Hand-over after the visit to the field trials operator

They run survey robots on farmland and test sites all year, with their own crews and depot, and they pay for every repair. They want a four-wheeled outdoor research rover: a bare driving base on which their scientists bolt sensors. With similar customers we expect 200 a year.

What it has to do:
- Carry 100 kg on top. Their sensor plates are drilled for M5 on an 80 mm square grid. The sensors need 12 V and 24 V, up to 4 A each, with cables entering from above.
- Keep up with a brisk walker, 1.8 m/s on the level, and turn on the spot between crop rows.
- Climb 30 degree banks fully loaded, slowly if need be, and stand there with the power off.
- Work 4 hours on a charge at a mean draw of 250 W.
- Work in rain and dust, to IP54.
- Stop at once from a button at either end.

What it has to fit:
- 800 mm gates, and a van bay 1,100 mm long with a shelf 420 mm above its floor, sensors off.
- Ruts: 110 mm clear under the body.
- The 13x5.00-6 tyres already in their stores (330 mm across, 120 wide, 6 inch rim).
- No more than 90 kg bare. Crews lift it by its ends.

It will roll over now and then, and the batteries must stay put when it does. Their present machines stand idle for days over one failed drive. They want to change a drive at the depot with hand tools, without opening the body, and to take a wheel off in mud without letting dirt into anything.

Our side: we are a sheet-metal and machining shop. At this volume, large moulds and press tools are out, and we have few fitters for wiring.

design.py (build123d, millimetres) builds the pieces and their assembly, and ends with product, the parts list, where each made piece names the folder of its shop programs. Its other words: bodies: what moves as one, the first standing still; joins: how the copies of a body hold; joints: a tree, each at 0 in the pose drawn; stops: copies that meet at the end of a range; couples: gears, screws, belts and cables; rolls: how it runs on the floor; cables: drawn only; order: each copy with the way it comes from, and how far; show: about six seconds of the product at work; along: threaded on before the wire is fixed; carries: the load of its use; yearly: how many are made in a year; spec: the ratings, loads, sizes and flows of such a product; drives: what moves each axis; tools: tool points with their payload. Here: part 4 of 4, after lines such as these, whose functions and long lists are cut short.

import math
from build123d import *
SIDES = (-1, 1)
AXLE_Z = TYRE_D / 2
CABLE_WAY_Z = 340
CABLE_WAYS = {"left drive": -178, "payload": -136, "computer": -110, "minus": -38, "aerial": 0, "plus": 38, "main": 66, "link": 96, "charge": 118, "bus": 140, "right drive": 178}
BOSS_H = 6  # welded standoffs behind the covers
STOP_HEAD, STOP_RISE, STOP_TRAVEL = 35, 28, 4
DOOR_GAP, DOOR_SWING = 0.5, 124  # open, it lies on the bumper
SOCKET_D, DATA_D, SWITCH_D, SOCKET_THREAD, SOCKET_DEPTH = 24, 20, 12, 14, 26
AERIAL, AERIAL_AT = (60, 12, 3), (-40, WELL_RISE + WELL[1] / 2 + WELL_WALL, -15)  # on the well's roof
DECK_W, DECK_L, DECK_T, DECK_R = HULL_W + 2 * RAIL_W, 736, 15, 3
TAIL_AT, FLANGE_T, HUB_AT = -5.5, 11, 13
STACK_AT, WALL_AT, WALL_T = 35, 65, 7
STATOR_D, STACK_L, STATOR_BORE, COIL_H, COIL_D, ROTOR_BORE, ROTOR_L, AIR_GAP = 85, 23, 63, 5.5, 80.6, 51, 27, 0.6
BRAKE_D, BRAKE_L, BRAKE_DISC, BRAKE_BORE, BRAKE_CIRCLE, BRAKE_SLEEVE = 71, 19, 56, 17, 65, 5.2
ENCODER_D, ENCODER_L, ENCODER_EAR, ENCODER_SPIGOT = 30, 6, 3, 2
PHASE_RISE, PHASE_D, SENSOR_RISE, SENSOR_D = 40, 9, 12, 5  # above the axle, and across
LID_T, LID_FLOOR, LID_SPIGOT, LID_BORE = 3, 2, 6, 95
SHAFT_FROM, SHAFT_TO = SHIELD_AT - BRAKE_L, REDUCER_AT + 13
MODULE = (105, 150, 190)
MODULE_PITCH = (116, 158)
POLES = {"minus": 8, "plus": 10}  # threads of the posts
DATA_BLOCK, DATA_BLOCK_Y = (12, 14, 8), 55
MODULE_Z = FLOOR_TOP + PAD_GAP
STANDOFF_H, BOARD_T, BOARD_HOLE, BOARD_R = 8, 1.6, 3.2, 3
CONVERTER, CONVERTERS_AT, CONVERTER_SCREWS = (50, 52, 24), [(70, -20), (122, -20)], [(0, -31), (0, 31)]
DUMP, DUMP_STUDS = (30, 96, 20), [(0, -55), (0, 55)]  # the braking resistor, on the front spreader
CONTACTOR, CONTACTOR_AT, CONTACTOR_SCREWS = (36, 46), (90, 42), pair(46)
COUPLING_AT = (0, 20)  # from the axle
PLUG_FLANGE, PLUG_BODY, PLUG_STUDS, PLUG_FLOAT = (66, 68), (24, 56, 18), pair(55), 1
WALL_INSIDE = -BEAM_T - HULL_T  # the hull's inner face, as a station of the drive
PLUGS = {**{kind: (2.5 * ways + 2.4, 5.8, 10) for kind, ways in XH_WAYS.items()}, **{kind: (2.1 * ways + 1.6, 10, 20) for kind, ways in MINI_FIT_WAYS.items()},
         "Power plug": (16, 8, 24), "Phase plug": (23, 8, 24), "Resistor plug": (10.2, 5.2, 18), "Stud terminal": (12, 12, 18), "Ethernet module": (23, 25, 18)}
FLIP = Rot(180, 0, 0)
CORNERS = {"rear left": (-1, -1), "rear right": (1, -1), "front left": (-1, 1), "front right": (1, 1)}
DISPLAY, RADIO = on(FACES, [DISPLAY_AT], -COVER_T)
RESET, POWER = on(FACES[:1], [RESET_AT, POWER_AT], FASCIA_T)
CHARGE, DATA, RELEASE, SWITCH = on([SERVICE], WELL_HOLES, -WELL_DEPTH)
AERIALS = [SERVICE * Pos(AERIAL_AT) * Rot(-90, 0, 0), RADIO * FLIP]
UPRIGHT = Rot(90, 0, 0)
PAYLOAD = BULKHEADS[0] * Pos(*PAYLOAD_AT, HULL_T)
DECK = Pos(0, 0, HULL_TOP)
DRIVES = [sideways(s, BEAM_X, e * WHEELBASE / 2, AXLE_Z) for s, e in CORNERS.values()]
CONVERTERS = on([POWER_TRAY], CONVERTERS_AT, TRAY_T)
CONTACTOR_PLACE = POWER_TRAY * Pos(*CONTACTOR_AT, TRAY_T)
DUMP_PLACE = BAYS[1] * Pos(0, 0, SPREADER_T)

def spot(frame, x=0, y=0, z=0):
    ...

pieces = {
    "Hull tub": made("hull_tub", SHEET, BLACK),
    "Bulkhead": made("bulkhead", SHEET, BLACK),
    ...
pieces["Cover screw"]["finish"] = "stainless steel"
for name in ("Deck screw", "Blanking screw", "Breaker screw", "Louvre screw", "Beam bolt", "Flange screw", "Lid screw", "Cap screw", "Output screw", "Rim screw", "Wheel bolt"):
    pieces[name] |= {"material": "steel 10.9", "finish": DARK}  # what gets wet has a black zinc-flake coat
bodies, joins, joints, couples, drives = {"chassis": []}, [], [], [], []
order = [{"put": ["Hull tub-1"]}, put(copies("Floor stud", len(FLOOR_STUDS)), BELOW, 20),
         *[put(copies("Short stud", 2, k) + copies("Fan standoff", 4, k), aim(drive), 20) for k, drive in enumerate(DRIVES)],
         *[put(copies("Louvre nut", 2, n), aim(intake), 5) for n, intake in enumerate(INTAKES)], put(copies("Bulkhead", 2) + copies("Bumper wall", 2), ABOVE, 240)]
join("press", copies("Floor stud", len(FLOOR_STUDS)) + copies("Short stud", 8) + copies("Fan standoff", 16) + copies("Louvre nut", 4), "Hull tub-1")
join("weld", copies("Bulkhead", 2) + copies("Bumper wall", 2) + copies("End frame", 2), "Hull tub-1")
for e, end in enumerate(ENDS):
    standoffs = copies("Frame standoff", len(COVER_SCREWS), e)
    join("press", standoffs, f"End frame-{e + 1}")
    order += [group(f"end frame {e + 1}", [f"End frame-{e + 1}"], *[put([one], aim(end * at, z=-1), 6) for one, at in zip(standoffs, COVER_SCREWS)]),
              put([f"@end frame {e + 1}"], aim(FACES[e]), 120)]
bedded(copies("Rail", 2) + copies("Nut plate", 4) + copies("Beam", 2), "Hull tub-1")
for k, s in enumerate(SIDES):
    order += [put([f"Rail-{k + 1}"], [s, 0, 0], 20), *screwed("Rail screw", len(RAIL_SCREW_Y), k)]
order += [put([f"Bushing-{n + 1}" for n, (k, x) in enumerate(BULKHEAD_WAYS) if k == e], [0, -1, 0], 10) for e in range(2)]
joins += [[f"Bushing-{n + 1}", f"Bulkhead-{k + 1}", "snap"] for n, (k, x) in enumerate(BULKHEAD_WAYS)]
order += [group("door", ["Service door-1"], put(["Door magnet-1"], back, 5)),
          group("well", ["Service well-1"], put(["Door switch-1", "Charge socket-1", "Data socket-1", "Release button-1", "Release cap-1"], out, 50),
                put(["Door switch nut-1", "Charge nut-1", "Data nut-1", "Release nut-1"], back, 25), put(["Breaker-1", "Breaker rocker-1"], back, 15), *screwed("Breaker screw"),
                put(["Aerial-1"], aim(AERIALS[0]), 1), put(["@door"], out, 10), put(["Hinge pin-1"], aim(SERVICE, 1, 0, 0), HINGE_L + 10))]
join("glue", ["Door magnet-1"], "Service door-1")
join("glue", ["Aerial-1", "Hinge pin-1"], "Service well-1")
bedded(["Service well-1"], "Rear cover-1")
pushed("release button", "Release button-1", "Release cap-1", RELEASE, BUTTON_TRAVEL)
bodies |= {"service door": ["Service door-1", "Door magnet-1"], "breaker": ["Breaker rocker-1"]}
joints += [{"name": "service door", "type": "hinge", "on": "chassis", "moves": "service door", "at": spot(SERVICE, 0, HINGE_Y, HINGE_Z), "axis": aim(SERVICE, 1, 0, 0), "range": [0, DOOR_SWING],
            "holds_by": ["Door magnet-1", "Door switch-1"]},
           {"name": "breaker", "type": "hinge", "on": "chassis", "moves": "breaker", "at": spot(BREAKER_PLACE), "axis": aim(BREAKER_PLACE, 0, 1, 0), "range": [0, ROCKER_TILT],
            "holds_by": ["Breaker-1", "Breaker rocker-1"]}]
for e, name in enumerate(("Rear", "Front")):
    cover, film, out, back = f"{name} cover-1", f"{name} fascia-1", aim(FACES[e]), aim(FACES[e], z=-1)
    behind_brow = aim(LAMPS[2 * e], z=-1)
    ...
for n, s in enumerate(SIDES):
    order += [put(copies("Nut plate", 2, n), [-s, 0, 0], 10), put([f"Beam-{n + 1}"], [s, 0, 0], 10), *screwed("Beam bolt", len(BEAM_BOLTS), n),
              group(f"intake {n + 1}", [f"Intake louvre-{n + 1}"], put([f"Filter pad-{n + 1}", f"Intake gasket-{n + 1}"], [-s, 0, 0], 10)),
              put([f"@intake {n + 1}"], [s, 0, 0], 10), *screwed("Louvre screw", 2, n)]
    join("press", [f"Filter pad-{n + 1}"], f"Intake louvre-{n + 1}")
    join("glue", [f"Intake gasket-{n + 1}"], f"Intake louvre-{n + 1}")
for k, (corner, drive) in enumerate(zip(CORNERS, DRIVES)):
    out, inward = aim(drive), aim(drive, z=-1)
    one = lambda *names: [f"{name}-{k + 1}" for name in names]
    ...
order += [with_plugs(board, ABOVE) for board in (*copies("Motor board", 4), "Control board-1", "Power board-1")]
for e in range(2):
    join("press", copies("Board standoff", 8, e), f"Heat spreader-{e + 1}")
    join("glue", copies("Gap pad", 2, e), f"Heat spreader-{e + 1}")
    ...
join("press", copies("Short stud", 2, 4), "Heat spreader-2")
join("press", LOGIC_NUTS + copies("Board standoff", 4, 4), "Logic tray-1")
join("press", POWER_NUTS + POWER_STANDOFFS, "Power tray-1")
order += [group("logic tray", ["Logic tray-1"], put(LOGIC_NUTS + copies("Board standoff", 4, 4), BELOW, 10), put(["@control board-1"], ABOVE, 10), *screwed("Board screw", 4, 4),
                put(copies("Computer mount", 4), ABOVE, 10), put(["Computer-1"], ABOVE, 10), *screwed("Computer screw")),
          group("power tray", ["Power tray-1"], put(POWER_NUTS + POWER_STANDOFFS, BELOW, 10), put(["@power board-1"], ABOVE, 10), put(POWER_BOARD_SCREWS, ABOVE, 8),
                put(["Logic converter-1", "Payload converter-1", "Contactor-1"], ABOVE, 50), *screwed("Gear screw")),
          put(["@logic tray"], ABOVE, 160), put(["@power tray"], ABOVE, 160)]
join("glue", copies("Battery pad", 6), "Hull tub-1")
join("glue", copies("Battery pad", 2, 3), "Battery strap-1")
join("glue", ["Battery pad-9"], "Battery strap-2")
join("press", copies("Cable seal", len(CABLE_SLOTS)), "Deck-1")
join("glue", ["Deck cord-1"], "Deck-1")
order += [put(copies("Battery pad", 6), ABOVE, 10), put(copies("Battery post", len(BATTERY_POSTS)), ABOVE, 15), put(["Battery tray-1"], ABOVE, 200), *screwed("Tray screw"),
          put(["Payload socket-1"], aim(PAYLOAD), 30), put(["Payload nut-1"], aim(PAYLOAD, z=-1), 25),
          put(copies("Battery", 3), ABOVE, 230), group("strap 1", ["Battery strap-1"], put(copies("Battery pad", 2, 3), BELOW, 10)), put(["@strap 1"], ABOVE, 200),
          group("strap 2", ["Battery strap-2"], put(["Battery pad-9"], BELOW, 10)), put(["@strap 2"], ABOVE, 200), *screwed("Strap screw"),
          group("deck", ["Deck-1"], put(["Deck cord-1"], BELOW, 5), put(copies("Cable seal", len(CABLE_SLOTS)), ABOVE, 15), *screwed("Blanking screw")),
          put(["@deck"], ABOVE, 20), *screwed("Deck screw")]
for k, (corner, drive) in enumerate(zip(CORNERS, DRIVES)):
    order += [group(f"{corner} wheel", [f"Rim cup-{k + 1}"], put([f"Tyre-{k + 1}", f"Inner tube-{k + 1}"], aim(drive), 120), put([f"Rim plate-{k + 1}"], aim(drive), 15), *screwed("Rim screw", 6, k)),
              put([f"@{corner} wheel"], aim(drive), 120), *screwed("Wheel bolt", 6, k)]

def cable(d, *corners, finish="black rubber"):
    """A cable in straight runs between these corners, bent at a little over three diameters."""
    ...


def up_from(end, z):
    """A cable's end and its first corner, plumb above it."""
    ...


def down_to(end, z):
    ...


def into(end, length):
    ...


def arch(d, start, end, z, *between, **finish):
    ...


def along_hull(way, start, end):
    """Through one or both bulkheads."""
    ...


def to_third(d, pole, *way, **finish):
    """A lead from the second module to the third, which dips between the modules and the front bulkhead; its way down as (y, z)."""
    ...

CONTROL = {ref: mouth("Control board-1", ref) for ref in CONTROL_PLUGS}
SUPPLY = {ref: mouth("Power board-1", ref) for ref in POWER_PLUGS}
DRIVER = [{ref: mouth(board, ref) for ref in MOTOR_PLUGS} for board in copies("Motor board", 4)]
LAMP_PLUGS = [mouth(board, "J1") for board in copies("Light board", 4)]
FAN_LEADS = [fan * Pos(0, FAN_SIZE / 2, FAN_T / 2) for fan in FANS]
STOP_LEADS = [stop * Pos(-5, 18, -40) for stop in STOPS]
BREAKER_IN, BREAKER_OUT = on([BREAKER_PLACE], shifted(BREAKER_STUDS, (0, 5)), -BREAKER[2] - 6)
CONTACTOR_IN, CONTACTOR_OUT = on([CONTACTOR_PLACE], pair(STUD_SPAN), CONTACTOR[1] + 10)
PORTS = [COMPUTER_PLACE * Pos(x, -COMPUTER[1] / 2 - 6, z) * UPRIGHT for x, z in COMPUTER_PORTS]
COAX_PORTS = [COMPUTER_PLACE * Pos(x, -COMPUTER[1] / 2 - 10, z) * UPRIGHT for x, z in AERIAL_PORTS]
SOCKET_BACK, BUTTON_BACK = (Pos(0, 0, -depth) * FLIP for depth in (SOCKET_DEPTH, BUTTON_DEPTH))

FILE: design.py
POLE_Y = MODULE_PITCH[1] / 2
GAUGE_Y, GAUGE_Z = DATA_BLOCK_Y + DATA_BLOCK[1] / 2, MODULE_Z + MODULE[2] + DATA_BLOCK[2] / 2
UNDER_TRAY, BUS_Z, SIGNAL_Z, ARCH_Z = 195, 185, AXLE_Z + SENSOR_RISE, 168  # heights at which cables run above the motor boards
HEAVY, MEDIUM, LIGHT, THIN, COAX = 8, 5, 4, 3, 2.5  # 16 mm2 or 2 x 4 mm2; 6 mm2, 4 x 1 mm2 or 12 x 0.14 mm2; 6 x 0.34 mm2; 4 x 0.14 or 2 x 0.34 mm2; RG316
RED, BLUE, GREY = ({"finish": f"{colour} rubber"} for colour in ("red", "blue", "grey"))

# Rails:
#   BAT 25.6 V, 100 A: three LiFePO4 modules side by side -> breaker behind the service door -> contactor's inlet -> power board J3
#   DRIVE 25.6 V, 80 A: contactor -> power board J1 -> four 25 A fuses -> J4..J7 -> motor board J1; minus returns by J2.
#     A relay first fills its 4.8 mF through 4.7 ohm; a comparator closes the contactor at 90%. Above 33 V a chopper puts the braking resistor (J20, 900 W for seconds) across it
#   RUN 25.6 V, 3 A: BAT -> 5 A fuse -> link -> contacts of both stop relays -> bus cable -> gate drivers and brake coils of all motor boards; the motors can't feed it
#   12 V, 10 A: logic converter on J9 -> computer (J12, 5 A fuse), payload (5 A), and control board, contactor, lights and fans (J11, 3 A)
#   24 V, 5 A: payload converter on J10. The payload socket (J19) has 12 V, 24 V and, through a 10 A fuse and a relay that falls with the 12 V, BAT
#   5 V and 3.3 V: made on the control board and on each motor board
#   Charger: socket behind the door -> J8 -> relay -> 20 A fuse -> BAT. The charger's plug feeds the relay by the pilot, so the empty socket is dead
# On and off: the power button starts both converters; the control board holds them on, and lets go when the computer has shut down, also on a flat battery.
# Each motor: three MOSFET half bridges on its motor board, 42 A rated and 60 A for seconds, from 20 A of DRIVE at most, by the phase cable (J2, 3 x 4 mm2) and the drive's plug.
#   Its encoder, Hall sensors and brake coil (24 V, 0.7 A, own MOSFET): by the sensor cable (J3); the Hall and brake leads end on the encoder, where they are spliced in
# CAN runs from the battery modules (control J12) by the control board (J4) through the four motor boards, with a 120 ohm plug at each end.
# Stop loop, one channel in plus and one in minus: front stop (power J18) -> link -> rear stop (control J5) -> door switch (J7) -> outside stop (J10, bridged) -> two force-guided relays.
#   Either takes RUN and the contactor's coil (J14) away, so the bridges go dead and the brakes close at any speed, while the computer stays on.
#   They start only on a fresh press of the reset button, and only if both and the contactor have fallen. The door can't shut on a charger's plug.
# Recovery: while it is held, the button behind the door feeds the brake coils from BAT, past all electronics.
# Control board: display J2, buttons J6, rear lights J11 and J8, rear fans J9 and J3, Ethernet A1; by the link, front lights (power J16, J17) and fans (J15, J13).
#   By its tilt sensor it limits the speed downhill, and lowers the limit as the braking resistor heats; it closes the brakes after a second's stand.
# The computer has an aerial behind plastic at each end, and an Ethernet socket behind the door.
cables = [
    *[cable(HEAVY, (CABLE_WAYS[pole], d / 2 - POLE_Y, CABLE_WAY_Z), (CABLE_WAYS[pole], POLE_Y - d / 2, CABLE_WAY_Z), **(RED if pole == "plus" else {})) for pole, d in POLES.items()],
    cable(HEAVY, *up_from(BREAKER_IN, CABLE_WAY_Z), (CABLE_WAYS["plus"], -POLE_Y - POLES["plus"] / 2, CABLE_WAY_Z), **RED),
    cable(HEAVY, *up_from(BREAKER_OUT, CABLE_WAY_Z), (CABLE_WAYS["main"], 220, CABLE_WAY_Z), *down_to(CONTACTOR_IN, CABLE_WAY_Z), **RED),
    cable(HEAVY, *along_hull("minus", POLE_Y + POLES["minus"] / 2, 205), *down_to(SUPPLY["J2"], CABLE_WAY_Z)),
    cable(HEAVY, spot(CONTACTOR_OUT, 0, -5, -3), spot(CONTACTOR_OUT, 0, -42, -3), *down_to(SUPPLY["J1"], 272), **RED),
    cable(MEDIUM, spot(CONTACTOR_IN, -5, 0, -5), spot(CONTACTOR_IN, -16, 0, -5), *down_to(SUPPLY["J3"], 270), **RED),
    cable(6, *into(CHARGE * SOCKET_BACK, 22)[::-1], *along_hull("charge", -352, 268), (CABLE_WAYS["charge"], 268, 298), *down_to(SUPPLY["J8"], 298)),
    cable(6, *up_from(SUPPLY["J19"], CABLE_WAY_Z), *along_hull("payload", 205, 160), *down_to(PAYLOAD * Pos(0, SOCKET_D / 2 - 2, 4 - SOCKET_DEPTH), CABLE_WAY_Z)),
    arch(MEDIUM, CONVERTERS[0] * Pos(0, 2, CONVERTER[2]), SUPPLY["J9"], 264),
    arch(MEDIUM, CONVERTERS[1] * Pos(0, 2, CONVERTER[2]), SUPPLY["J10"], 282),
    cable(THIN, *up_from(SUPPLY["J14"], 252), (52, 212, 252), (52, 276, 252), *into(CONTACTOR_PLACE * Rot(0, 0, -60) * Pos(0, -CONTACTOR[0] / 2, 33) * UPRIGHT, 10)),
    cable(THIN, *[(CABLE_WAYS["minus"], s * (POLE_Y - GAUGE_Y), GAUGE_Z) for s in SIDES], **GREY),
    to_third(HEAVY, "plus", (POLE_Y + POLES["plus"] / 2, CABLE_WAY_Z), (172, CABLE_WAY_Z), (172, 285), **RED),
    to_third(THIN, "minus", (POLE_Y + GAUGE_Y, GAUGE_Z), (163, GAUGE_Z), (163, 305), **GREY),
    cable(HEAVY, *[(CABLE_WAYS["minus"], -POLE_Y - y, CABLE_WAY_Z) for y in (POLES["minus"] / 2, 17)], (-72, -130, CABLE_WAY_Z), (-72, -168, CABLE_WAY_Z), (-72, -168, 285),
          *[(CABLE_WAYS["minus"] + MODULE_PITCH[0], y, z) for y, z in ((-168, 285), (-168, CABLE_WAY_Z), (POLE_Y - POLES["minus"] / 2, CABLE_WAY_Z))]),
    cable(THIN, *[(CABLE_WAYS["minus"], -POLE_Y - GAUGE_Y - y, GAUGE_Z) for y in (0, 10)], *along_hull("minus", -170, -212), (CABLE_WAYS["minus"], -212, 300), *down_to(CONTROL["J12"], 300), **GREY),

    *[cable(HEAVY, *up_from(SUPPLY[ref], CABLE_WAY_Z), *along_hull(way, 308, -300), (s * 135, -345, CABLE_WAY_Z), (s * 135, -345, UNDER_TRAY), *down_to(DRIVER[k]["J1"], UNDER_TRAY), **RED)
      for k, (s, ref, way) in enumerate(((-1, "J4", "left drive"), (1, "J7", "right drive")))],
    *[cable(HEAVY, *up_from(SUPPLY[ref], 277), (x, 360, 277), (x, 360, UNDER_TRAY), *down_to(DRIVER[k]["J1"], UNDER_TRAY), **RED) for k, ref, x in ((2, "J5", -40), (3, "J6", -16))],
    cable(6, *up_from(SUPPLY["J20"], 266), (-86, 348, 266), (-86, 348, 182), (-20, 300, 182), *down_to(DUMP_PLACE * Pos(0, 20, DUMP[2]), 182)),
    cable(6, *up_from(CONTROL["J1"], CABLE_WAY_Z), (CABLE_WAYS["link"], 210, CABLE_WAY_Z), (CABLE_WAYS["link"], 210, 298), *down_to(SUPPLY["J11"], 298), **GREY),
    cable(MEDIUM, *up_from(SUPPLY["J12"], CABLE_WAY_Z), (CABLE_WAYS["computer"], -330, CABLE_WAY_Z), *into(PORTS[0], 26)),
    cable(MEDIUM, *up_from(CONTROL["A1"], 266), (2, -262, 266), (2, -330, 254), *into(PORTS[2], 26), **BLUE),
    cable(MEDIUM, *into(DATA * SOCKET_BACK, 17)[::-1], *into(PORTS[1], 50), **BLUE),
    cable(COAX, *into(AERIALS[0] * Pos(-26, AERIAL[1] / 2, AERIAL[2] / 2) * Rot(-90, 0, 0), 15)[::-1], *into(COAX_PORTS[1], 15)),
    cable(COAX, *into(COAX_PORTS[0], 14)[::-1], (-46, -322, CABLE_WAY_Z), *along_hull("aerial", -230, 196), (0, 196, 322), (0, 330, 322), *into(AERIALS[1] * Pos(0, 0, AERIAL[2]), 25)),

    cable(LIGHT, *up_from(CONTROL["J4"], 252), (92, -337, 252), (92, -337, BUS_Z), *down_to(DRIVER[0]["J4"], BUS_Z), **GREY),
    arch(LIGHT, DRIVER[0]["J5"], DRIVER[1]["J4"], ARCH_Z, **GREY),
    cable(LIGHT, *up_from(DRIVER[1]["J5"], BUS_Z), (160, -228, BUS_Z), (160, -285, BUS_Z), (160, -285, CABLE_WAY_Z), *along_hull("bus", -250, 250),
          (160, 285, CABLE_WAY_Z), (160, 285, BUS_Z), *down_to(DRIVER[3]["J5"], BUS_Z), **GREY),
    arch(LIGHT, DRIVER[3]["J4"], DRIVER[2]["J4"], ARCH_Z, **GREY),

    cable(MEDIUM, *up_from(CONTROL["J2"], 262), (25, -335, 262), (-5, -368, 262), *into(DISPLAY * Pos(0, 0, -BOSS_H - BOARD_T - PLUGS["Display plug"][2]) * FLIP, 30), **GREY),
    cable(THIN, *up_from(CONTROL["J6"] * Pos(-6, 0), 284), (52, -360, 284), (-120, -360, 284), *into(RESET * BUTTON_BACK, 35)),
    cable(THIN, *up_from(CONTROL["J6"], 276), (52, -334, 276), (52, -366, 276), (-10, -385, 276), *into(POWER * BUTTON_BACK, 15)),
    cable(THIN, *up_from(CONTROL["J6"] * Pos(6, 0), 269), (80, -345, 269), (60, -366, 269), (34, -369, 269), *into(RELEASE * BUTTON_BACK, 11)),
    cable(LIGHT, *up_from(CONTROL["J7"], 251), (147, -325, 251), *into(SWITCH * SOCKET_BACK, 18)),
    arch(LIGHT, CONTROL["J5"], STOP_LEADS[0], 294, (14, -350), (-60, -372)),
    cable(LIGHT, *up_from(SUPPLY["J18"], 311), (58, 322, 311), (141, 345, 311), (141, 380.5, 275), spot(STOP_LEADS[1])),
    cable(THIN, *up_from(CONTROL["J11"], 304), (-20, -350, 304), *into(LAMP_PLUGS[0], 22)),
    cable(THIN, *up_from(CONTROL["J8"], 286), (100, -320, 286), *into(LAMP_PLUGS[1], 22)),
    cable(THIN, *up_from(SUPPLY["J17"], 311), (40, 328, 311), *into(LAMP_PLUGS[2], 22)),
    cable(THIN, *up_from(SUPPLY["J16"], 290), (-138, 201, 290), (-138, 330, 290), *into(LAMP_PLUGS[3], 22)),
    *[arch(THIN, plug, fan, 316, *between) for plug, fan, between in ((CONTROL["J9"], FAN_LEADS[0], [(-100, -240)]), (CONTROL["J3"], FAN_LEADS[1], []), (SUPPLY["J15"], FAN_LEADS[2], []))],
    cable(THIN, *up_from(SUPPLY["J13"], 262), (135, 200, 262), (135, 200, 316), *down_to(FAN_LEADS[3], 316)),
]
for drive, driver in zip(DRIVES, DRIVER):
    plug_back, cups, behind_brake = WALL_INSIDE - PLUG_BODY[2], TAIL_AT - LID_T + LID_FLOOR + ENCODER_L - 1, SHAFT_FROM - 4
    cables += [cable(PHASE_D, spot(drive, 0, PHASE_RISE, plug_back), *down_to(driver["J2"], AXLE_Z + PHASE_RISE), finish="orange rubber"),
               cable(SENSOR_D, spot(drive, 0, SENSOR_RISE, plug_back), spot(drive, 0, SENSOR_RISE, -50), spot(drive, -26, SENSOR_RISE, -80), *down_to(driver["J3"], SIGNAL_Z), **GREY),
               cable(PHASE_D, *[spot(drive, 0, PHASE_RISE, z) for z in (STACK_AT - COIL_H, cups)], finish="orange rubber"),
               cable(LIGHT, *[spot(drive, 0, y, behind_brake) for y in (ENCODER_D / 2, COUPLING_AT[1] + 0.5)], **GREY),
               cable(2.5, spot(drive, PHASE_RISE - 1, 0, STACK_AT - COIL_H - 2.5), spot(drive, PHASE_RISE - 1, 0, behind_brake), spot(drive, 9, -12, behind_brake), **GREY),
               cable(2, *[spot(drive * Rot(0, 0, 215), r, 0, z) for r, z in ((BRAKE_D / 2, 9), (BRAKE_D / 2 + 7, 9), (BRAKE_D / 2 + 7, behind_brake), (ENCODER_D / 2, behind_brake))], **RED)]

WHEEL_JOINTS = {f"{corner} wheel": side for corner, (side, end) in CORNERS.items()}
PAYLOAD_KG = 100

product = {
    "name": "Four-wheeled outdoor research rover",
    "yearly": 200,
    "pieces": pieces,
    "bodies": bodies,
    "joins": joins,
    "joints": joints,
    "stops": [{"joint": "service door", "at": DOOR_SWING, "between": ["Service door-1", "Bumper-1"]}],
    "couples": couples,
    "drives": drives,
    "rolls": {"along": [0, 1, 0], "wheels": [[wheel, f"Tyre-{k + 1}"] for k, wheel in enumerate(WHEEL_JOINTS)]},
    "cables": cables,
    "order": order,
    "tools": [{"on": "Deck-1", "at": spot(DECK, z=DECK_T), "payload_kg": PAYLOAD_KG}],
    "carries": [{"on": ["Deck-1"], "newtons": round(9.81 * PAYLOAD_KG)}],
    "show": [{"light": True, "seconds": 0.5},
             {"move": {"roll": 1200}, "seconds": 1.5},
             {"move": {"roll": 0}, "seconds": 1.5},
             {"move": {wheel: 360 * side for wheel, side in WHEEL_JOINTS.items()}, "seconds": 1.5},
             {"move": {"rear stop": STOP_TRAVEL}, "seconds": 0.5},
             {"move": {"service door": DOOR_SWING}, "seconds": 1}],
    "spec": {"size": [990, 698, 381], "grams": 87000, "volts": 25.6, "watts": 250, "run_hours": 4, "ip": 54},
}
